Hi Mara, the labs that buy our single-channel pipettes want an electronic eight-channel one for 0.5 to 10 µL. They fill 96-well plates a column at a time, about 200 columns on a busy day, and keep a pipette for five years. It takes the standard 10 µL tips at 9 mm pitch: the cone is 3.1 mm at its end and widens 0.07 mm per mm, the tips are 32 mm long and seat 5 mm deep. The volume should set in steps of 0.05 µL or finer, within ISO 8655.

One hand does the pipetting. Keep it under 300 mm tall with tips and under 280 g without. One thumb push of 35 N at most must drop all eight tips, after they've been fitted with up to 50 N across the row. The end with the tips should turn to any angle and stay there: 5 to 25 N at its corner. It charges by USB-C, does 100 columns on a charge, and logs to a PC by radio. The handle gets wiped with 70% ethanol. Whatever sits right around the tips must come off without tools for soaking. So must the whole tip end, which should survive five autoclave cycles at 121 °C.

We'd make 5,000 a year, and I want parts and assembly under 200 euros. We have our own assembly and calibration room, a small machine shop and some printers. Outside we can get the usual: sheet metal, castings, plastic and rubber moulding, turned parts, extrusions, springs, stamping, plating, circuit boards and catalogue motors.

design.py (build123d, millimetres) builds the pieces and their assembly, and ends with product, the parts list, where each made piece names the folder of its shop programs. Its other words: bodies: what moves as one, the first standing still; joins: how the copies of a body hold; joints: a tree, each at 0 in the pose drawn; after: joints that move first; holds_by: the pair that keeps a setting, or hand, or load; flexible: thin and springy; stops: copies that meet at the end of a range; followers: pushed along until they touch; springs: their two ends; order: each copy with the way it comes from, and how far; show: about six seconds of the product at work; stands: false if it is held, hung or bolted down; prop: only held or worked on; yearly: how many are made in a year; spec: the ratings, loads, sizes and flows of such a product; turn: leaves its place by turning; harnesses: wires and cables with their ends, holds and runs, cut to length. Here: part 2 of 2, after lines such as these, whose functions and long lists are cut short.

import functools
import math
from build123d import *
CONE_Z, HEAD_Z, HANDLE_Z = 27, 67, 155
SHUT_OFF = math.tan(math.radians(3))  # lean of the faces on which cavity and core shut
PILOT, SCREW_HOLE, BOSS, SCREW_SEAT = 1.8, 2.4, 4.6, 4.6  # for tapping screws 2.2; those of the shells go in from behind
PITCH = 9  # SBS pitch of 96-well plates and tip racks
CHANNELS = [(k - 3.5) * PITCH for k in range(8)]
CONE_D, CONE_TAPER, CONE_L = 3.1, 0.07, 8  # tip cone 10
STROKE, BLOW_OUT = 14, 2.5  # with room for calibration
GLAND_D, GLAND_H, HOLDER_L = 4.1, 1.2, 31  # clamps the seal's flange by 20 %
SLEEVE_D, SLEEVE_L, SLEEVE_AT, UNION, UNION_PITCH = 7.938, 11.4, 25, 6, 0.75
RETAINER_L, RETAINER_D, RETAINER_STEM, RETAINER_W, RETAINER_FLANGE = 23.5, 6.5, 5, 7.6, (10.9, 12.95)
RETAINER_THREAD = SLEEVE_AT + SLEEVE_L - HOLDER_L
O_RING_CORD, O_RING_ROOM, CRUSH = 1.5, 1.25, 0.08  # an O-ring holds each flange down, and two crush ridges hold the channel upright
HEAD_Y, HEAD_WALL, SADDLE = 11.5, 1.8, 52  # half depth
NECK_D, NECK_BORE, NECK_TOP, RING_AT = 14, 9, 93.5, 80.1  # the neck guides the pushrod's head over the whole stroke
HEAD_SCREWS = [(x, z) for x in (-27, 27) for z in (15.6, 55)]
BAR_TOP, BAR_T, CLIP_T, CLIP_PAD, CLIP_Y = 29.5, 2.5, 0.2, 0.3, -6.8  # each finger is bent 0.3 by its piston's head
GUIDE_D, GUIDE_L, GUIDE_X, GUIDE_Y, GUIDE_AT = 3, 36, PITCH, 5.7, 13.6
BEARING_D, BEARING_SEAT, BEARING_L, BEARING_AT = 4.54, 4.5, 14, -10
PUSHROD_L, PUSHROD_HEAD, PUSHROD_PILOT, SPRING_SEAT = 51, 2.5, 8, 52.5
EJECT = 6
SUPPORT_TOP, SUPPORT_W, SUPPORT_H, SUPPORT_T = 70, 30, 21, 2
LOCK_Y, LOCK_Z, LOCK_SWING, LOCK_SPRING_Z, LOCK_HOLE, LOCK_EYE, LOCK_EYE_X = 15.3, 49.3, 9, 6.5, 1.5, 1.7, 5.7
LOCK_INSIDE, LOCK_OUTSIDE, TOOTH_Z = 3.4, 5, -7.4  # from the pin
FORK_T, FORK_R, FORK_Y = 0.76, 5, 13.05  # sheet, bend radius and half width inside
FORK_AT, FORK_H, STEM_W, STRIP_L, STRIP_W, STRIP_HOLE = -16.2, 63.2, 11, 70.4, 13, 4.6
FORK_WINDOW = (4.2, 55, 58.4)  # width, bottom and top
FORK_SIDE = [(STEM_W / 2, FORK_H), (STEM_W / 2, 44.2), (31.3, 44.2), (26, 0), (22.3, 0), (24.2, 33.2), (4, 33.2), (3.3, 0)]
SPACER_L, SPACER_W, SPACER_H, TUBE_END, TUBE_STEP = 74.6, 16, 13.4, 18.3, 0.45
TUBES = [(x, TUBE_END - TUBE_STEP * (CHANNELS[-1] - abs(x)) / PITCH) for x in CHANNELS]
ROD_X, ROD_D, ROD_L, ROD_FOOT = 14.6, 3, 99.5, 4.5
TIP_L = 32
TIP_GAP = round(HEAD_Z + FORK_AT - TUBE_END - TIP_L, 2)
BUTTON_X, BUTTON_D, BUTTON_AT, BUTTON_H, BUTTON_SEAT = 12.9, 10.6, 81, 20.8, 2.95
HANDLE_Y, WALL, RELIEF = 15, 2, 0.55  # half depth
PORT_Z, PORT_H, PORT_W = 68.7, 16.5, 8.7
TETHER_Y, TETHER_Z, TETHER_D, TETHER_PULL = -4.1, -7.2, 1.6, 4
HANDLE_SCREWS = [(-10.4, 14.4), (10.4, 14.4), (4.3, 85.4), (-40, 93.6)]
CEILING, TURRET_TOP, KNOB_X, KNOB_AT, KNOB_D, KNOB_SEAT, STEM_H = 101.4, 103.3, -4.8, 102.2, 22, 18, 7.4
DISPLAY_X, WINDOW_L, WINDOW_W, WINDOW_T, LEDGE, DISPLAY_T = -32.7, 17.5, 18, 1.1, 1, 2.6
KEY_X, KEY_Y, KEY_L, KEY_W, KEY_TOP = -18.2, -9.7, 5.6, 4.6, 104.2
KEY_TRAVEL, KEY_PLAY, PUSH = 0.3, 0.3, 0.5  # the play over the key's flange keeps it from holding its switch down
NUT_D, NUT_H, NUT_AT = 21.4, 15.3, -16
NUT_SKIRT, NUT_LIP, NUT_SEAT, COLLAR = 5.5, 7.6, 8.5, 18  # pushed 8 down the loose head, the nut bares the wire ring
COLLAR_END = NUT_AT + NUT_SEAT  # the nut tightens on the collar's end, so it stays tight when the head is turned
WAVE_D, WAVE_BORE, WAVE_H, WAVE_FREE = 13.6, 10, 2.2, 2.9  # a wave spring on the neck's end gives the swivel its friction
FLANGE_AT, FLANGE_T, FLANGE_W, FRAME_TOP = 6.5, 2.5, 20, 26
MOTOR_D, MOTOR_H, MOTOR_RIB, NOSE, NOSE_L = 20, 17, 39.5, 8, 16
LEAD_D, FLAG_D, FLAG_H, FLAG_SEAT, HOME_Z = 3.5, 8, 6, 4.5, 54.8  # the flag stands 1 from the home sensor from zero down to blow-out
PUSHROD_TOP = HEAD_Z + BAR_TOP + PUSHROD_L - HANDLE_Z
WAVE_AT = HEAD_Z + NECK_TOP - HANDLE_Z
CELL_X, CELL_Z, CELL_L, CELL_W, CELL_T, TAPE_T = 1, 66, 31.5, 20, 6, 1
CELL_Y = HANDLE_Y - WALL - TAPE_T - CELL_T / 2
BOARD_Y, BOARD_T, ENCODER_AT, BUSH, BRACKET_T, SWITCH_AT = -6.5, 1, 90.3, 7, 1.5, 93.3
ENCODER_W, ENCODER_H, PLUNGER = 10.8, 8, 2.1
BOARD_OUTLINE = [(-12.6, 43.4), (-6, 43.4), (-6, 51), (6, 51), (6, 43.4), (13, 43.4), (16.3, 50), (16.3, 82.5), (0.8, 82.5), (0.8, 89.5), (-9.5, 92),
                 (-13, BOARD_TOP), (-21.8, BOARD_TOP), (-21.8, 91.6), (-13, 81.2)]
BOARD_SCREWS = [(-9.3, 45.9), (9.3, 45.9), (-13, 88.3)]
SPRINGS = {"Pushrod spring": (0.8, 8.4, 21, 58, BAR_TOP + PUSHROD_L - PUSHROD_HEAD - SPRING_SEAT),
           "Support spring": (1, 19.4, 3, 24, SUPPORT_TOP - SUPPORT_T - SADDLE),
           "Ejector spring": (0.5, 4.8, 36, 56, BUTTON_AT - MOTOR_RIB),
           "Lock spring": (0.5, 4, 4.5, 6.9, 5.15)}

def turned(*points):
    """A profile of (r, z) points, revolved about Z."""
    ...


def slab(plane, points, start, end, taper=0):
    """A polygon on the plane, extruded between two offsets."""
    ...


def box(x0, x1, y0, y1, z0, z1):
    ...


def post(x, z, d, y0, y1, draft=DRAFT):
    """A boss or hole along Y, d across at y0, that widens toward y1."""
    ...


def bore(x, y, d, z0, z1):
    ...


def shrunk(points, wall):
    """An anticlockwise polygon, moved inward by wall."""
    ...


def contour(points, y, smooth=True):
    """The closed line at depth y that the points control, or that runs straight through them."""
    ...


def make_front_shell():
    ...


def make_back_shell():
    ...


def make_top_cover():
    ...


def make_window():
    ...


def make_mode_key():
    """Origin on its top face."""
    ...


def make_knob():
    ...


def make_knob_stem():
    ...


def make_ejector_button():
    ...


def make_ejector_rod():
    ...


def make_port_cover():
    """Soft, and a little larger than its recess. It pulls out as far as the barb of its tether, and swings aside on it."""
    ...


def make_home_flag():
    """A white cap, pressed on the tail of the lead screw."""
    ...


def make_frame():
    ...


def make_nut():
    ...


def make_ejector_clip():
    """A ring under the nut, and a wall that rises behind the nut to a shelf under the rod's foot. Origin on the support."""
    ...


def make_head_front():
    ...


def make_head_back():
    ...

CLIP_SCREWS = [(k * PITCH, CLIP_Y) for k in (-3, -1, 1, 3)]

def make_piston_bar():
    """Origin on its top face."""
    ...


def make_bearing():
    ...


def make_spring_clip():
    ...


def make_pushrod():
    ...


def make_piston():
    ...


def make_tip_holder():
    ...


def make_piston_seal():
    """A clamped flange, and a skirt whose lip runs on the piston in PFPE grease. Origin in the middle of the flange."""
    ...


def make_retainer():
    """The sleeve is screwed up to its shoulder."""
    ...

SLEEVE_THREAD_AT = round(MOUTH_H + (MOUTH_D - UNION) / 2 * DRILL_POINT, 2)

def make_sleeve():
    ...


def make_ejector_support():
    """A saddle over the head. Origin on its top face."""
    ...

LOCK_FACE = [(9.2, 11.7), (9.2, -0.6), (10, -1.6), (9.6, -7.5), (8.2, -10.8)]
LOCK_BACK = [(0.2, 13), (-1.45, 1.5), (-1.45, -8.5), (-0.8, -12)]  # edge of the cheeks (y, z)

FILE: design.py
def lock_plan(wall, y0, y1, taper):
    outline = LOCK_FACE[::-1] + [(-x, z) for x, z in LOCK_FACE]
    return Solid.make_loft([contour(shrunk(outline, wall + more), y, False) for y, more in ((y0, 0), (y1, taper))], ruled=True)


def make_lock():
    """A rocker, origin on its pin, its face toward +y."""
    face, root = LOCK_OUTSIDE, LOCK_INSIDE + 0.4
    with BuildPart() as lock:
        add(lock_plan(0, -1.5, face, 0.7))
        add(slab(Plane.YZ, [(face, -8.2), (face - 1.3, -11), (face + 0.3, -11)], -11, 11), mode=Mode.SUBTRACT)
        add(lock_plan(1.5, -1.5, LOCK_INSIDE, 0.3), mode=Mode.SUBTRACT)
        for side in (-1, 1):  # eyes for the pin
            add(slab(Plane.XY, [(side * x, y) for x, y in ((LOCK_EYE_X, -1.45), (8.5, -1.45), (8.2, root), (LOCK_EYE_X - 0.07, root))], -2, 2))
        add(slab(Plane.YZ, [*LOCK_BACK, (-3, -12), (-3, 13)], -11, 11), mode=Mode.SUBTRACT)
        add(slab(Plane.YZ, [(root, TOOTH_Z + 0.06), (-2.2, TOOTH_Z), (-2.2, TOOTH_Z - 0.4), (-1.1, -10.5), (root, -9.5)], -1.5, 1.5))  # tooth with its ramp
        add(post(0, LOCK_SPRING_Z, 2.7, 0.9, root))  # peg for the spring
        with Locations(*[(0, face, k * 1.6) for k in range(7)]):  # grip
            Box(11.4, 0.7, 0.7, rotation=(45, 0, 0), mode=Mode.SUBTRACT)
        Cylinder(LOCK_EYE / 2, 22, rotation=(0, 90, 0), mode=Mode.SUBTRACT)
    return lock.part


def make_fork():
    """Origin under its strip."""
    with BuildPart() as fork:
        with BuildSketch(Plane.YZ), Locations((0, FORK_H)):
            RectangleRounded(2 * (FORK_Y + FORK_T), 2 * FORK_H, FORK_R + FORK_T)
            RectangleRounded(2 * FORK_Y, 2 * (FORK_H - FORK_T), FORK_R, mode=Mode.SUBTRACT)
        extrude(amount=40, both=True)
        with BuildPart(mode=Mode.INTERSECT):
            with BuildSketch(Plane.XZ) as face:
                Polygon(*FORK_SIDE[::-1], *[(-x, z) for x, z in FORK_SIDE], align=None)
                fillet(face.vertices().filter_by(lambda v: abs(v.X) > 30), 1.5)
                fillet(face.vertices().filter_by(lambda v: v.Y > 1 and abs(v.X) < 25), 0.5)
                with Locations((0, sum(FORK_WINDOW[1:]) / 2)):
                    RectangleRounded(FORK_WINDOW[0], FORK_WINDOW[2] - FORK_WINDOW[1], 0.4, mode=Mode.SUBTRACT)
            extrude(amount=20, both=True)
            with BuildSketch():
                RectangleRounded(STRIP_L, STRIP_W, 3)
            extrude(amount=2)
        add([bore(x, 0, STRIP_HOLE, -1, 2) for x in CHANNELS], mode=Mode.SUBTRACT)
    return fork.part


HOOKS, HOOK_W, BARB, CATCH = [(x, side) for x in (-10.5, 10.5) for side in (-1, 1)], 2.4, 0.5, FORK_T + 0.2


def spacer_room(more=0):
    """The inside of the spacer's tray, or more than that all round."""
    with BuildPart() as room:
        for z, less in ((1.5 - SPACER_H - more, 1), (0, 0)):
            with BuildSketch(Plane.XY.offset(z)):
                RectangleRounded(SPACER_L - 2.8 - less + 2 * more, STRIP_W + 0.2 - less / 3 + 2 * more, 3.1 + more)
        loft(ruled=True)
    return room.part


def rim_notches():
    return [box(x - w, x + w, -9, 9, -1.3, 1) for x, w in ((-31.5, 1.4), (-10.5, 2.2), (10.5, 2.2), (31.5, 1.4))]


def make_spacer():
    """Origin on its rim."""
    inner, floor = STRIP_W / 2 + 0.1, 1.5 - SPACER_H
    with BuildPart() as spacer:
        for z, less in ((-SPACER_H, 1), (0, 0)):
            with BuildSketch(Plane.XY.offset(z)):
                RectangleRounded(SPACER_L - less, SPACER_W - less / 3, 4.5)
        loft(ruled=True)
        add([spacer_room(), *rim_notches()], mode=Mode.SUBTRACT)
        for x, side in HOOKS:  # hooks over the fork's strip, with a window under each
            hook = [(inner, -1.4), (7.95, -1.4), (7.95, 0), (7.8, 5), (6.9, 5), (inner - BARB, CATCH + 0.6), (inner - BARB, CATCH), (inner, CATCH)]
            flanks = [(x - HOOK_W / 2, -1.4), (x + HOOK_W / 2, -1.4), (x + HOOK_W / 2 - 0.1, 5), (x - HOOK_W / 2 + 0.1, 5)]
            add(slab(Plane.YZ, [(side * y, z) for y, z in hook], x - 2, x + 2) & slab(Plane.XZ, flanks, -9, 9))
        add(hook_windows(), mode=Mode.SUBTRACT)
        for side in (-1, 1):  # ties from the end tubes to the wall
            add(slab(Plane.YZ, [(-1.9, floor), (1.9, floor), (1.6, 0), (-1.6, 0)], side * (CHANNELS[-1] + 2), side * (SPACER_L / 2 - 1)))
        for x, end in TUBES:
            with Locations((x, 0)):
                add(turned((0, -end), (2.8, -end), (2.88, -SPACER_H), (3.35, -SPACER_H), (3.35, floor), (3.15, 0), (0, 0)))
                add(turned((0, -end), (2.05, -end), (2.32, 0), (0, 0)), mode=Mode.SUBTRACT)
    return spacer.part


def hook_windows():
    """They widen downward on the three sides where the mould shuts."""
    inner, lean = STRIP_W / 2 + 0.1, (CATCH + 20) * SHUT_OFF
    free, half = inner - BARB - 0.5, HOOK_W / 2
    return [slab(Plane.YZ, [(side * y, z) for y, z in ((free - lean, -20), (inner + 0.15, -20), (inner, CATCH), (free, CATCH))], x - 3, x + 3)
            & slab(Plane.XZ, [(x - half - lean, -20), (x + half + lean, -20), (x + half, CATCH), (x - half, CATCH)], -9, 9) for x, side in HOOKS]


def make_board():
    with BuildPart() as board:
        with BuildSketch() as outline:
            Polygon(*BOARD_OUTLINE, align=None)
            fillet(outline.vertices(), 1)
            with Locations(*BOARD_SCREWS):
                Circle(SCREW_HOLE / 2, mode=Mode.SUBTRACT)
            with Locations(*ENCODER_PINS):
                Circle(0.4, mode=Mode.SUBTRACT)
        extrude(amount=BOARD_T)
    return board.part


def make_spring(name):
    wire, outer, _, _, fitted = SPRINGS[name]
    return turned((outer / 2 - wire, 0), (outer / 2, 0), (outer / 2, fitted), (outer / 2 - wire, fitted))


# Bought parts
ENCODER_PINS = [(KNOB_X + 2 * k, ENCODER_AT - 6.5) for k in range(-2, 3)]


def make_tip():
    """Tip 10: an inner ring lies on the taper of 0.07 a mm from 3.4 at the collar's top, and seals; the rest of the bore only guides."""
    socket = [((3.4 - CONE_TAPER * deep + relief) / 2, TIP_L - deep) for deep, relief in ((0, 0.08), (3.4, 0.08), (3.5, 0), (4, 0), (4.1, 0.08), (8, 0.08))]
    return turned((0.18, 0), (0.4, 0), (0.95, 14.5), (1.15, 14.5), (1.4, 20), (1.65, 20), (1.95, 26.3), (2.35, 26.3), (2.7, TIP_L), *socket, (1.05, 20), (0.62, 14.5))


def make_o_ring():
    return Torus((RETAINER_STEM + O_RING_CORD) / 2, O_RING_CORD / 2)


def make_wire_ring():
    return Torus(NECK_D / 2, 0.5, major_angle=335, align=None)


def make_wave_spring():
    return turned((WAVE_BORE / 2, 0), (WAVE_D / 2, 0), (WAVE_D / 2, WAVE_H), (WAVE_BORE / 2, WAVE_H))


def make_screw(length):
    return turned((0, -length), (0.2, -length), (1.1, 1.76 - length), (1.1, 0), (2.1, 0), (2.1, 1.06), (1.4, 1.83), (0, 1.83))


def make_pin(d, length, raised=0):
    """Grooves raise the middle third of a grooved pin."""
    middle = [(d / 2, length / 3), ((d + raised) / 2, length * 0.4), ((d + raised) / 2, length * 0.6), (d / 2, length * 2 / 3)] if raised else []
    return turned((0, 0), (0.4 * d, 0), (d / 2, d / 10), *middle, (d / 2, length - d / 10), (0.4 * d, length), (0, length))


def make_actuator():
    """Origin on the shoulder of its nose."""
    return turned((1.8, -NOSE_L), (NOSE / 2, -NOSE_L), (NOSE / 2, 0), (MOTOR_D / 2, 0), (MOTOR_D / 2, MOTOR_H), (1.8, MOTOR_H))


def make_actuator_screw():
    """Origin on its tip."""
    length = HOME_Z + FLAG_SEAT - PUSHROD_TOP
    return turned((0, 0), (2.5, 0), (2.5, 3), (LEAD_D / 2, 3), (LEAD_D / 2, length), (0, length))


def make_encoder():
    """Origin on its shoulder."""
    with BuildPart() as encoder:
        add([box(-ENCODER_W / 2, ENCODER_W / 2, BOARD_Y, ENCODER_W / 2, -ENCODER_H, 0), bore(0, 0, BUSH, 0, 7)])
        add([post(x - KNOB_X, z - ENCODER_AT, 0.6, BOARD_Y, BOARD_Y - 2.5, 0) for x, z in ENCODER_PINS])
        add(bore(0, 0, 6.06, -4 - PUSH, 7), mode=Mode.SUBTRACT)
    return encoder.part


def make_encoder_shaft():
    with BuildPart() as shaft:
        add(bore(0, 0, 6, -4, 20))
        with Locations((0, 0, 17)), PolarLocations(3.2, 18):  # knurl
            Box(0.7, 0.7, 7, rotation=(0, 0, 45), mode=Mode.SUBTRACT)
    return shaft.part


def make_encoder_nut():
    with BuildPart() as nut:
        with BuildSketch():
            RegularPolygon(4.5, 6, major_radius=False)
            Circle(BUSH / 2, mode=Mode.SUBTRACT)
        extrude(amount=2)
    return nut.part


def make_key_switch():
    """Side-push switch, origin on the board."""
    return box(-1.75, 1.75, -1.35, 0, -1.45, 1.45) - box(-0.9, 0.9, -1.15, -0.2, 0.5 - KEY_TRAVEL, 2)


def make_key_plunger():
    return box(-0.85, 0.85, -1.1, -0.25, 0.5, PLUNGER)


def make_display():
    return box(-9, 9, -9, 9, -DISPLAY_T, 0)


def make_cell():
    with BuildPart() as cell:
        Box(CELL_W, CELL_T, CELL_L)
        fillet(cell.edges().filter_by(Axis.Z), 1.8)
    return cell.part


def make_cell_tape():
    return Box(8, TAPE_T, 24)


if __name__ == "__main__":
    handle, head = Pos(0, 0, HANDLE_Z), Pos(0, 0, HEAD_Z)
    bar = head * Pos(0, 0, BAR_TOP)
    channels = [Pos(x, 0, CONE_Z) for x in CHANNELS]
    locks = [head * Rot(0, 0, turn) * Pos(0, LOCK_Y, LOCK_Z) for turn in (180, 0)]
    switch = handle * Pos(KEY_X, BOARD_Y - BOARD_T, SWITCH_AT)
    tip, holder, o_ring, retainer, sleeve, piston = make_tip(), make_tip_holder(), make_o_ring(), make_retainer(), make_sleeve(), make_piston()
    seal, lock, clip, shell_screw, short_screw = make_piston_seal(), make_lock(), make_spring_clip(), make_screw(13), make_screw(6.5)
    assembly = Compound(children=[
        handle * make_back_shell(),  # Back shell-1
        handle * make_front_shell(),  # Front shell-1
        handle * make_top_cover(),  # Top cover-1
        handle * Pos(DISPLAY_X, 0, CEILING + LEDGE) * make_window(),  # Window-1
        handle * Pos(DISPLAY_X, 0, CEILING) * make_display(),  # Display-1
        handle * Pos(KEY_X, KEY_Y, KEY_TOP) * make_mode_key(),  # Mode key-1
        switch * make_key_switch(),  # Key switch-1
        switch * make_key_plunger(),  # Key plunger-1
        handle * Pos(KNOB_X, 0, ENCODER_AT) * make_encoder(),  # Encoder-1
        handle * Pos(KNOB_X, 0, ENCODER_AT) * make_encoder_shaft(),  # Encoder shaft-1
        handle * Pos(KNOB_X, 0, ENCODER_AT + BRACKET_T) * make_encoder_nut(),  # Encoder nut-1
        handle * Pos(KNOB_X, 0, KNOB_AT) * make_knob_stem(),  # Knob stem-1
        handle * Pos(KNOB_X, 0, KNOB_AT + STEM_H) * make_knob(),  # Knob-1
        handle * Pos(0, BOARD_Y, 0) * Rot(90, 0, 0) * make_board(),  # Board-1
        *[handle * Pos(x, BOARD_Y - BOARD_T, z) * Rot(90, 0, 0) * short_screw for x, z in BOARD_SCREWS],  # Board screw
        handle * Pos(CELL_X, CELL_Y, CELL_Z) * make_cell(),  # Cell-1
        handle * Pos(CELL_X, HANDLE_Y - WALL - TAPE_T / 2, CELL_Z) * make_cell_tape(),  # Cell tape-1
        handle * Pos(0, 0, PORT_Z) * make_port_cover(),  # Port cover-1
        handle * make_frame(),  # Frame-1
        handle * Pos(0, 0, FRAME_TOP) * make_actuator(),  # Actuator-1
        handle * Pos(0, 0, PUSHROD_TOP) * make_actuator_screw(),  # Actuator screw-1
        handle * Pos(0, 0, HOME_Z) * make_home_flag(),  # Home flag-1
        handle * Pos(BUTTON_X, 0, BUTTON_AT) * make_ejector_button(),  # Ejector button-1
        handle * Pos(ROD_X, 0, 0) * make_ejector_rod(),  # Ejector rod-1
        handle * Pos(ROD_X, 0, MOTOR_RIB) * make_spring("Ejector spring"),  # Ejector spring-1
        *[handle * Pos(x, SCREW_SEAT, z) * Rot(-90, 0, 0) * shell_screw for x, z in HANDLE_SCREWS],  # Handle screw
        handle * Pos(0, 0, WAVE_AT) * make_wave_spring(),  # Wave spring-1
        handle * Pos(0, 0, NUT_AT) * make_nut(),  # Connecting nut-1
        head * Pos(0, 0, RING_AT) * make_wire_ring(),  # Wire ring-1
        head * make_head_back(),  # Head back-1
        head * make_head_front(),  # Head front-1
        *[head * Pos(x, SCREW_SEAT, z) * Rot(-90, 0, 0) * shell_screw for x, z in HEAD_SCREWS],  # Head screw
        head * Pos(GUIDE_X, GUIDE_Y, GUIDE_AT) * make_pin(GUIDE_D, GUIDE_L),  # Guide shaft-1
        bar * make_piston_bar(),  # Piston bar-1
        bar * Pos(GUIDE_X, GUIDE_Y, BEARING_AT) * make_bearing(),  # Bearing-1
        bar * make_pushrod(),  # Pushrod-1
        bar * Pos(0, 0, -BAR_T) * Rot(180, 0, 0) * make_screw(9.5),  # Pushrod screw-1
        head * Pos(0, 0, SPRING_SEAT) * make_spring("Pushrod spring"),  # Pushrod spring-1
        *[bar * Pos(x, CLIP_Y, CLIP_PAD) * clip for x in (-2 * PITCH, 2 * PITCH)],  # Spring clip
        *[bar * Pos(x, y, CLIP_PAD + CLIP_T) * short_screw for x, y in CLIP_SCREWS],  # Clip screw
        *[bar * Pos(x, 0, 0) * piston for x in CHANNELS],  # Piston
        *[place * holder for place in channels],  # Tip holder
        *[place * Pos(0, 0, HOLDER_L - GLAND_H / 2) * seal for place in channels],  # Piston seal
        *[place * Pos(0, 0, HOLDER_L + RETAINER_FLANGE[1] + O_RING_ROOM / 2) * o_ring for place in channels],  # O-ring
        *[place * Pos(0, 0, HOLDER_L) * retainer for place in channels],  # Retainer
        *[place * Pos(0, 0, SLEEVE_AT) * sleeve for place in channels],  # Sleeve
        head * Pos(0, 0, SUPPORT_TOP) * make_ejector_clip(),  # Ejector clip-1
        head * Pos(0, 0, SUPPORT_TOP) * make_ejector_support(),  # Ejector support-1
        head * Pos(0, 0, SADDLE) * make_spring("Support spring"),  # Support spring-1
        *[place * lock for place in locks],  # Lock
        *[place * Pos(-9, 0, 0) * Rot(0, 90, 0) * make_pin(LOCK_HOLE, 18, 0.1) for place in locks],  # Lock pin
        *[place * Pos(0, LOCK_INSIDE, LOCK_SPRING_Z) * Rot(90, 0, 0) * make_spring("Lock spring") for place in locks],  # Lock spring
        head * Pos(0, 0, FORK_AT) * make_fork(),  # Fork-1
        head * Pos(0, 0, FORK_AT) * make_spacer(),  # Spacer-1
        *[Pos(x, 0, 0) * tip for x in CHANNELS],  # Tip
    ])


UP, DOWN, FRONT, BACK, RIGHT = [0, 0, 1], [0, 0, -1], [0, -1, 0], [0, 1, 0], [1, 0, 0]
EIGHT = range(1, 9)
NAVY, WHITE, GREY = "#1d2e52 plastic", "#e4e7eb plastic", "#d3d6db plastic"
ACTUATOR = "captive linear stepper actuator 20 mm, 2 V 0.42 A, 30 N, 0.0125 mm a step, screw through its rear"  # the driver holds this current down to 2.6 V
ENCODER = "magnetic rotary encoder 11 mm, angled, 3 V 0.1 mW, 30 detents, bush M7, knurled shaft 20, push switch 4 N for 1 million presses"
SWITCH = "tactile switch 3.5 x 2.9, side push, surface mount, 2.2 N"
BOARD_FRONT = BOARD_Y - BOARD_T


def copies(name, count):
    return [f"{name}-{k + 1}" for k in range(count)]


def made(name, material, finish, **more):
    return {name: {"folder": name.lower().replace(" ", "_"), "material": material, "finish": finish, **more}}


def thread(male, d, pitch, z0, z1):
    return {"male": male, "d": d, "pitch": pitch, "from": [0, 0, z0], "to": [0, 0, z1]}


def put(names, way=None, travel=40, **more):
    return {"put": [names] if isinstance(names, str) else names, **({"from": way, "travel": travel} if way else {}), **more}


def slide(name, on, moves, at, axis, low, high, **more):
    return {"name": name, "type": "slide", "on": on, "moves": moves, "at": at, "axis": axis, "range": [low, high], **more}


def coil(name, x, z, low, high):
    return {"copy": f"{name}-1", "from": [low, [x, 0, z]], "to": [high, [x, 0, z + SPRINGS[name][4]]]}


def in_handle(x, y, z):
    return [x, y, HANDLE_Z + z]


def leads(name, after, at, out, row, socket, run, wires, **more):
    """The leads that a bought unit comes with, plugged into the board."""
    return {"name": f"{name} leads", "after": after,
            "ends": {"unit": {"on": f"{name}-1", "by": "lead", "at": in_handle(*at), "out": out, "row": row, "pitch": 0.8}, "plug": {"board": "Board-1", "ref": socket}},
            "runs": [["unit", *run, "plug"]], **more,
            "wires": [[net, f"unit.{k + 1}", f"plug.{k + 1}", f"AWG30 {colour}", amps] for k, (net, colour, amps) in enumerate(wires)]}


def tape(boss, aside):
    """Holds leads to a boss of the board, away from the lead screw."""
    return {"tape": {"by": "tape", "on": "Back shell-1", "at": in_handle(boss[0] + aside, -0.5, boss[1]), "along": FRONT}}


def act(name, joint, start, end, grip, at, by, curve):
    return {"act": name, "joint": joint, "from": start, "to": end, "grip": grip, "at": at, "hold": "Back shell-1", "by": by, "curve": curve, "source": "worked"}


LOCKS = [(1, "front lock", -1), (2, "back lock", 1)]
product = {
    "name": "Electronic 8-channel pipette, 0.5 to 10 µL",
    "yearly": 5000,
    "stands": False,
    "pieces": {
        **made("Back shell", "PC-ABS", NAVY), **made("Front shell", "PC-ABS", NAVY), **made("Top cover", "PC-ABS", WHITE),
        **made("Window", "PC", "clear"), **made("Mode key", "acetal (POM)", "black plastic"),
        **made("Knob", "acetal (POM)", GREY), **made("Knob stem", "acetal (POM)", GREY), **made("Ejector button", "acetal (POM)", GREY),
        **made("Port cover", "TPE", "#85858a plastic"), **made("Board", "FR4", "green"),
        **made("Frame", "PBT-GF30", NAVY, threads=[thread(True, COLLAR, 1, COLLAR_END, -1), thread(False, NOSE, 1, FRAME_TOP, FRAME_TOP - NOSE_L - 1)]),
        **made("Connecting nut", "PBT-GF30", NAVY, threads=[thread(False, COLLAR, 1, NUT_H, NUT_SEAT)]),
        **made("Ejector rod", "stainless steel 304", "stainless steel"), **made("Ejector clip", "PA6-GF30", NAVY),
        **made("Home flag", "acetal (POM)", WHITE), **made("Piston seal", "rubber FKM", "black rubber"),
        **made("Head back", "PBT-GF30", WHITE), **made("Head front", "PBT-GF30", WHITE),
        **made("Piston bar", "PEI", "#b9852f plastic"), **made("Pushrod", "PEI", "#b9852f plastic"), **made("Bearing", "brass C360", "brass"),
        **made("Spring clip", "stainless spring steel 301", "stainless steel", flexible=True), **made("Piston", "stainless steel 316", "polished stainless steel"),
        **made("Tip holder", "PVDF", WHITE, threads=[thread(True, UNION, UNION_PITCH, HOLDER_L, SLEEVE_AT)]),
        **made("Retainer", "PVDF", WHITE, threads=[thread(True, UNION, UNION_PITCH, 0, RETAINER_THREAD)]),
        **made("Sleeve", "stainless steel 303", "polished stainless steel", threads=[thread(False, UNION, UNION_PITCH, SLEEVE_THREAD_AT, SLEEVE_L)]),
        **made("Ejector support", "acetal (POM)", WHITE), **made("Lock", "acetal (POM)", WHITE),
        **made("Fork", "stainless steel 304", "brushed stainless steel"), **made("Spacer", "PP", WHITE),
        **{k: v for name in SPRINGS for k, v in made(name, "stainless steel 304", "stainless steel").items()},
        "Actuator": {"bought": ACTUATOR, "material": "steel", "finish": "zinc steel", "grams": 28, "threads": [thread(True, NOSE, 1, 0, -NOSE_L)]},
        "Actuator screw": {"bought": ACTUATOR, "material": "stainless steel", "finish": "stainless steel", "grams": 5},
        "Encoder": {"bought": ENCODER, "material": "zinc steel", "finish": "zinc steel", "grams": 3.5, "threads": [thread(True, BUSH, 0.75, 7, 0)]},
        "Encoder nut": {"bought": "panel nut M7 x 0.75, 9 across flats", "material": "brass", "finish": "nickel", "grams": 0.5, "threads": [thread(False, BUSH, 0.75, 0, 2)]},
        "Encoder shaft": {"bought": ENCODER, "material": "aluminium", "finish": "aluminium", "grams": 1.5},
        "Key switch": {"bought": SWITCH, "material": "pa6", "finish": "black plastic", "grams": 0.03},
        "Key plunger": {"bought": SWITCH, "material": "pa6", "finish": "black plastic", "grams": 0.01},
        "Display": {"bought": "OLED display module 0.66 inch, 64 x 48, I2C, 3 V 0.05 W, with leads", "material": "glass", "finish": "black glass", "grams": 1.8},
        "Cell": {"bought": "lithium polymer pouch cell 602030, high-rate type, 3.7 V, 300 mAh, 0.9 A steady, with protection board, thermistor and leads",
                 "material": "foil pouch, lithium polymer", "finish": "silver foil", "grams": 7},
        "Cell tape": {"bought": "double-sided foam tape 8 x 24 x 1", "material": "foam", "finish": "white foam", "grams": 0.05},
        "Wire ring": {"bought": "round wire snap ring DIN 7993 A14, on a shaft 14, wire 1, stainless", "material": "stainless spring steel 301",
                      "finish": "stainless steel", "grams": 0.25, "flexible": True},
        "Wave spring": {"bought": f"wave spring washer {WAVE_D} x {WAVE_BORE} x 0.35, three turns crest to crest with shim ends, 120 N at {WAVE_H} high, {WAVE_FREE} free",
                        "material": "stainless spring steel 17-7PH", "finish": "stainless steel", "grams": 0.9},
        "O-ring": {"bought": "ORING 5x1.5", "material": "silicone", "finish": "red rubber"},
        **{name: {"bought": size, "material": "stainless steel", "finish": "stainless steel"} for name, size in (
            ("Handle screw", "TAPPING 2.2x13"), ("Head screw", "TAPPING 2.2x13"), ("Board screw", "TAPPING 2.2x6.5"), ("Clip screw", "TAPPING 2.2x6.5"),
            ("Pushrod screw", "TAPPING 2.2x9.5"), ("Guide shaft", "ISO2338 3x36"))},
        "Lock pin": {"bought": "grooved pin ISO 8742 1.5 x 18, grooves in the middle third", "material": "stainless steel", "finish": "stainless steel", "grams": 0.25},
        "Tip": {"bought": "pipette tip 10 µL, short", "material": "PP medical", "finish": "clear", "grams": 0.12, "prop": True}},
    "bodies": {
        "handle": ["Back shell-1"],
        "knob": ["Encoder shaft-1", "Knob stem-1", "Knob-1"], "key": ["Mode key-1"], "key plunger": ["Key plunger-1"], "port cover": ["Port cover-1"],
        "lead screw": ["Actuator screw-1", "Home flag-1"],
        "head": ["Head back-1", "Head front-1", "Wire ring-1", "Guide shaft-1", *copies("Head screw", 4),
                 *(copy for name in ("Tip holder", "Piston seal", "Retainer", "Sleeve", "O-ring") for copy in copies(name, 8))],
        "pistons": ["Piston bar-1", "Bearing-1", "Pushrod-1", "Pushrod screw-1", *copies("Spring clip", 2), *copies("Clip screw", 4), *copies("Piston", 8)],
        "button": ["Ejector rod-1", "Ejector button-1"], "clip": ["Ejector clip-1"],
        "support": ["Ejector support-1", "Support spring-1", *copies("Lock pin", 2)],
        **{name: [f"Lock-{k}"] for k, name, _ in LOCKS},
        "fork": ["Fork-1", "Spacer-1"],
        **{f"tip {k}": [f"Tip-{k}"] for k in EIGHT}},
    "joins": [
        ["Window-1", "Top cover-1", "glue"], ["Display-1", "Top cover-1", "glue"], ["Cell tape-1", "Back shell-1", "glue"], ["Cell-1", "Cell tape-1", "glue"],
        ["Encoder-1", "Board-1", "solder"], ["Key switch-1", "Board-1", "solder"],
        ["Knob stem-1", "Encoder shaft-1", "press"], ["Ejector button-1", "Ejector rod-1", "press"], ["Bearing-1", "Piston bar-1", "press"],
        ["Knob-1", "Knob stem-1", "snap"], ["Home flag-1", "Actuator screw-1", "press"],
        ["Actuator-1", "Frame-1", "glue"],  # thread locker
        ["Wave spring-1", "Frame-1", "glue"],  # epoxy on its upper end keeps it in the frame when the head is off
        *[[pin, "Ejector support-1", "press"] for pin in copies("Lock pin", 2)], ["Spacer-1", "Fork-1", "snap"]],
    "joints": [
        {"name": "knob", "type": "turn-slide", "on": "handle", "moves": "knob", "at": in_handle(KNOB_X, 0, KNOB_AT), "axis": DOWN,
         "range": {"slide": [0, PUSH]}, "holds_by": ["Encoder shaft-1", "Encoder-1"]},  # it turns without end
        slide("key", "handle", "key", in_handle(KEY_X, KEY_Y, KEY_TOP), DOWN, -KEY_PLAY, KEY_TRAVEL),
        slide("click", "handle", "key plunger", in_handle(KEY_X, BOARD_FRONT - 0.7, SWITCH_AT), DOWN, 0, KEY_TRAVEL, holds_by=["Key plunger-1", "Key switch-1"]),
        {"name": "port", "type": "turn-slide", "on": "handle", "moves": "port cover", "at": in_handle(17.5, TETHER_Y, PORT_Z + TETHER_Z), "axis": RIGHT,
         "range": {"slide": [0, TETHER_PULL], "turn": [0, 180]}, "after": {"port.slide": TETHER_PULL}, "holds_by": ["Port cover-1", "Front shell-1"]},
        slide("motor", "handle", "lead screw", in_handle(0, 0, FRAME_TOP), UP, -BLOW_OUT, STROKE, holds_by=["Actuator screw-1", "Actuator-1"]),
        {"name": "swivel", "type": "hinge", "on": "handle", "moves": "head", "at": [0, 0, HEAD_Z + RING_AT], "axis": UP, "holds_by": ["Wave spring-1", "Head front-1"]},
        slide("stroke", "head", "pistons", [GUIDE_X, GUIDE_Y, HEAD_Z + BAR_TOP], UP, -BLOW_OUT, STROKE),
        slide("eject", "handle", "button", in_handle(ROD_X, 0, MOTOR_RIB), DOWN, 0, EJECT),
        slide("clip", "handle", "clip", [0, 0, HEAD_Z + SUPPORT_TOP], DOWN, 0, EJECT),
        slide("strip", "head", "support", [0, 0, HEAD_Z + SUPPORT_TOP], DOWN, 0, EJECT),
        *[{"name": name, "type": "hinge", "on": "support", "moves": name, "at": [0, side * LOCK_Y, HEAD_Z + LOCK_Z], "axis": [side, 0, 0], "range": [0, LOCK_SWING]}
          for _, name, side in LOCKS],
        # The locks' teeth hold the fork; the hand holds it only once they are pressed
        slide("fork", "support", "fork", [0, 0, HEAD_Z + LOCK_Z], DOWN, 0, 30, comes_out=True, holds_by="hand", after={name: LOCK_SWING for _, name, _ in LOCKS}),
        *[slide(f"tip {k}", "head", f"tip {k}", [x, 0, CONE_Z], DOWN, 0, 32, loose=True, holds_by=[f"Tip-{k}", f"Tip holder-{k}"]) for k, x in zip(EIGHT, CHANNELS)]],
    "stops": [
        {"joint": "stroke", "at": -BLOW_OUT, "between": ["Piston bar-1", "Head back-1"]}, {"joint": "stroke", "at": STROKE, "between": ["Piston bar-1", "Head back-1"]},
        {"joint": "eject", "at": 0, "between": ["Ejector rod-1", "Back shell-1"]}, {"joint": "eject", "at": EJECT, "between": ["Ejector button-1", "Back shell-1"]},
        {"joint": "clip", "at": 0, "between": ["Ejector clip-1", "Connecting nut-1"]}, {"joint": "key", "at": -KEY_PLAY, "between": ["Mode key-1", "Top cover-1"]},
        {"joint": "click", "at": KEY_TRAVEL, "between": ["Key plunger-1", "Key switch-1"]},
        *[{"joint": "port.slide", "at": at, "between": ["Port cover-1", "Front shell-1"]} for at in (0, TETHER_PULL)],
        *[{"joint": name, "at": LOCK_SWING, "between": [f"Lock-{k}", "Ejector support-1"]} for k, name, _ in LOCKS]],
    "followers": [
        {"joint": "stroke", "between": ["Pushrod-1", "Actuator screw-1"], "toward": 1},
        {"joint": "clip", "between": ["Ejector clip-1", "Ejector rod-1"], "toward": -1},
        {"joint": "strip", "between": ["Ejector support-1", "Ejector clip-1"], "toward": -1},
        {"joint": "click", "between": ["Key plunger-1", "Mode key-1"], "toward": -1}],
    "springs": [
        coil("Pushrod spring", 0, HEAD_Z + SPRING_SEAT, "head", "pistons"), coil("Support spring", 0, HEAD_Z + SADDLE, "head", "support"),
        coil("Ejector spring", ROD_X, HANDLE_Z + MOTOR_RIB, "handle", "button"),
        *[{"copy": f"Lock spring-{k}", "from": [name, [0, side * (LOCK_Y + LOCK_INSIDE), HEAD_Z + LOCK_Z + LOCK_SPRING_Z]],
           "to": ["support", [0, side * (LOCK_Y + LOCK_INSIDE - SPRINGS["Lock spring"][4]), HEAD_Z + LOCK_Z + LOCK_SPRING_Z]]} for k, name, side in LOCKS]],
    "harnesses": [
        leads("Actuator", "Board screw-3", (-6, 6, FRAME_TOP + MOTOR_H), UP, RIGHT, "J2", [10, "tape", 13, in_handle(-4.4, -6.5, 46)],
              [("A1", "red", 0.42), ("A2", "blue", 0.42), ("B2", "green", 0.42), ("B1", "black", 0.42)], holds=tape(BOARD_SCREWS[0], 3.1)),
        leads("Cell", "Board screw-3", (4.8, CELL_Y, CELL_Z - CELL_L / 2), DOWN, RIGHT, "BT1", [13, "tape", 13, in_handle(4.6, -6.5, 46)],
              [("CELL", "red", 0.65), ("GND", "black", 0.65), ("NTC", "white", 0.001)], holds=tape(BOARD_SCREWS[1], -3)),
        leads("Display", "@cover", (-27, -6, CEILING - DISPLAY_T), DOWN, BACK, "J3", [39, in_handle(-22, -10.3, 95), in_handle(-15, -11, 91.5), in_handle(-9.8, -11, 83)],
              [("GND", "black", 0.02), ("+3V0", "red", 0.02), ("SCL", "yellow", 0.001), ("SDA", "blue", 0.001)])],

    "spec": {
        "size": [90, 40.6, 245], "grams": 250, "volts": 3.7, "watts": 2.3,
        "mates": [["Tip holder-1", "tip cone 10"], ["Spacer-1", "pitch 9"]],
        "wetted": copies("Tip", 8), "meets": ["water", "ethanol"], "range_c": [4, 40],
        "work": [{"drive": "motor", "by": "motor", "out": "stroke", "travel": STROKE + BLOW_OUT, "newtons": 4, "rated": 30},  # breakaway of the seals; the spring adds 7 to 14 N
                 {"drive": "eject", "by": "finger", "out": "strip", "travel": EJECT, "newtons": 20}],
        "loads": [{"on": "Tip holder-4", "newtons": 15, "way": UP, "at": [CHANNELS[3], 0, CONE_Z]}, {"joint": "eject", "newtons": 45}],
        "flows": [{"of": "air", "bar": 0.05, "in": [CHANNELS[0], 0, 2], "out": [CHANNELS[0], 0, CONE_Z + 10], "bore": 0.3}],
        "acts": [
            act("key press", "key", 0, KEY_TRAVEL, "Mode key-1", in_handle(KEY_X, KEY_Y, KEY_TOP), ["dome of the bought switch"], [[0, 0], [0.15, 2.2], [0.2, 1.3], [KEY_TRAVEL, 2.2]]),
            act("knob detent", "knob.turn", 0, 24, "Knob-1", in_handle(KNOB_X, -KNOB_D / 2, KNOB_AT + STEM_H + 3), ["detent of the bought encoder", "grease"],
                [[0, 2], [3, 10], [9, -4], [12, 2], [15, 10], [21, -4], [24, 2]]),
            act("turn the head", "swivel", 0, 90, "Head front-1", [36, -HEAD_Y, HEAD_Z + 45],
                ["Wave spring-1", ["Wave spring-1", "Head front-1"], ["Wire ring-1", "Connecting nut-1"]], [[0, 0], [1, 16], [90, 13]]),
            act("tip on", "tip 1", 8, 0, "Tip-1", [CHANNELS[0], -2.5, 29], [["Tip-1", "Tip holder-1"]], [[8, 0], [0.7, 0], [0, 5]]),
            act("key press to aspirate or dispense", "knob.slide", 0, PUSH, "Knob-1", in_handle(KNOB_X, 0, KNOB_AT + STEM_H + 7.8), ["dome of the bought encoder"],
                [[0, 0], [0.3, 4], [0.4, 2.5], [PUSH, 4]]),
            act("tip eject", "eject", 0, EJECT, "Ejector button-1", in_handle(BUTTON_X, 0, BUTTON_AT + BUTTON_H),
                ["Ejector spring-1", "Support spring-1", *([f"Tip-{k}", f"Tip holder-{k}"] for k in EIGHT)],
                [[0, 7.2], [TIP_GAP, 7.6], [TIP_GAP + 0.2, 20], [TIP_GAP + 3 * TUBE_STEP, 24], [TIP_GAP + 3 * TUBE_STEP + 0.7, 9.2], [EJECT, 11.9]]),  # a seventh of it is the sleeve's friction
            act("press a lock", "front lock", 0, LOCK_SWING, "Lock-1", [0, -LOCK_Y - LOCK_OUTSIDE, HEAD_Z + LOCK_Z + 9], ["Lock spring-1"], [[0, 3.6], [LOCK_SWING, 5.5]]),
            act("pull off the ejector", "fork", 0, 30, "Spacer-1", [0, -SPACER_W / 2, HEAD_Z + FORK_AT - SPACER_H / 2], ["rub of the sprung stems"],
                [[0, 0.3], [6.5, 0.3], [8.5, -0.3], [30, -0.3]]),
            act("open the charging port", "port.slide", 0, TETHER_PULL, "Port cover-1", in_handle(19.6, -4, PORT_Z + PORT_H / 2 - 1), [["Port cover-1", "Front shell-1"]],
                [[0, 0], [0.2, 4], [1.9, 0], [TETHER_PULL, 0]])]},
    "order": [
        *[{"group": f"union {k}", "steps": [put(f"Retainer-{k}"), put(f"Sleeve-{k}", DOWN, 10), put(f"O-ring-{k}", UP, 15)]} for k in EIGHT],
        *[{"group": f"channel {k}", "steps": [put(f"Tip holder-{k}"), put(f"Piston seal-{k}", UP, 5), put(f"@union {k}", UP, 10)]} for k in EIGHT],
        {"group": "pushrod", "steps": [put("Pushrod-1"), put("Pushrod spring-1", DOWN, 55)]},
        {"group": "drive", "steps": [
            put("Piston bar-1"), put("Bearing-1", DOWN, 20), put(copies("Piston", 8), UP, 60), put(copies("Spring clip", 2), UP, 10), put(copies("Clip screw", 4), UP, 10),
            put("@pushrod", UP, 10), put("Pushrod screw-1", DOWN, 20), put("Guide shaft-1", DOWN), *[put(f"@channel {k}", DOWN, 45) for k in EIGHT]]},
        {"group": "head", "steps": [
            put("Head back-1"), put("@drive", FRONT, 25), put("Head front-1", FRONT, 20), put(copies("Head screw", 4), BACK, 25),
            put("Support spring-1", UP, 45), put("Ejector support-1", UP, 60), put("Ejector clip-1", UP), put("Connecting nut-1", UP, 25), put("Wire ring-1", in_place="opened")]},
        {"group": "motor", "steps": [put("Frame-1"), put("Wave spring-1", DOWN, 20), put(["Actuator-1", "Actuator screw-1"], UP), put("Home flag-1", UP, 8)]},
        {"group": "board", "steps": [put("Board-1"), put(["Encoder-1", "Encoder shaft-1"], BACK, 6), put(["Key switch-1", "Key plunger-1"], FRONT, 5)]},
        {"group": "cover", "steps": [put("Top cover-1"), put("Window-1", UP, 5), put("Display-1", DOWN, 20), put("Mode key-1", DOWN, 20)]},
        {"group": "knob", "steps": [put("Knob stem-1"), put("Knob-1", UP, 8)]},
        {"group": "ejector", "steps": [put("Fork-1"), put("Spacer-1", DOWN, 10)]},
        put("Back shell-1"), put("Cell tape-1", FRONT), put("Cell-1", FRONT), put("@motor", FRONT), put("Ejector rod-1", FRONT),
        put("@board", FRONT), put("Encoder nut-1", UP, 22), put(copies("Board screw", 3), FRONT, 15), put("@cover", path=[[0, -1.9, 0], [0, 0, 30]]),
        put("Front shell-1", FRONT), put(copies("Handle screw", 4), BACK, 30),
        put("Ejector spring-1", UP, 70), put("Ejector button-1", UP, 25), put("@knob", UP, 15), put("Port cover-1", RIGHT, 12),
        put("@head", DOWN, 20), put("@ejector", DOWN, 70),
        *[step for k, _, side in LOCKS for step in (put(f"Lock spring-{k}", [0, side, 0], 8), put(f"Lock-{k}", [0, side, 0], 10), put(f"Lock pin-{k}", RIGHT, 25))],
        put(copies("Tip", 8), DOWN, 10)],
    "show": [
        {"move": {"knob.turn": 180}, "seconds": 0.8}, {"move": {"knob.slide": PUSH}, "seconds": 0.2}, {"move": {"knob.slide": 0, "motor": STROKE}, "seconds": 1.8},
        {"move": {"knob.slide": PUSH}, "seconds": 0.2}, {"move": {"knob.slide": 0, "motor": -BLOW_OUT}, "seconds": 2.1}, {"move": {"motor": 0}, "seconds": 0.4},
        {"move": {"eject": TIP_GAP}, "seconds": 0.2}, {"move": {"eject": EJECT, **{f"tip {k}": EJECT - TIP_GAP for k in EIGHT}}, "seconds": 0.8},
        {"move": {"eject": 0, **{f"tip {k}": 25 for k in EIGHT}}, "seconds": 0.8}]}
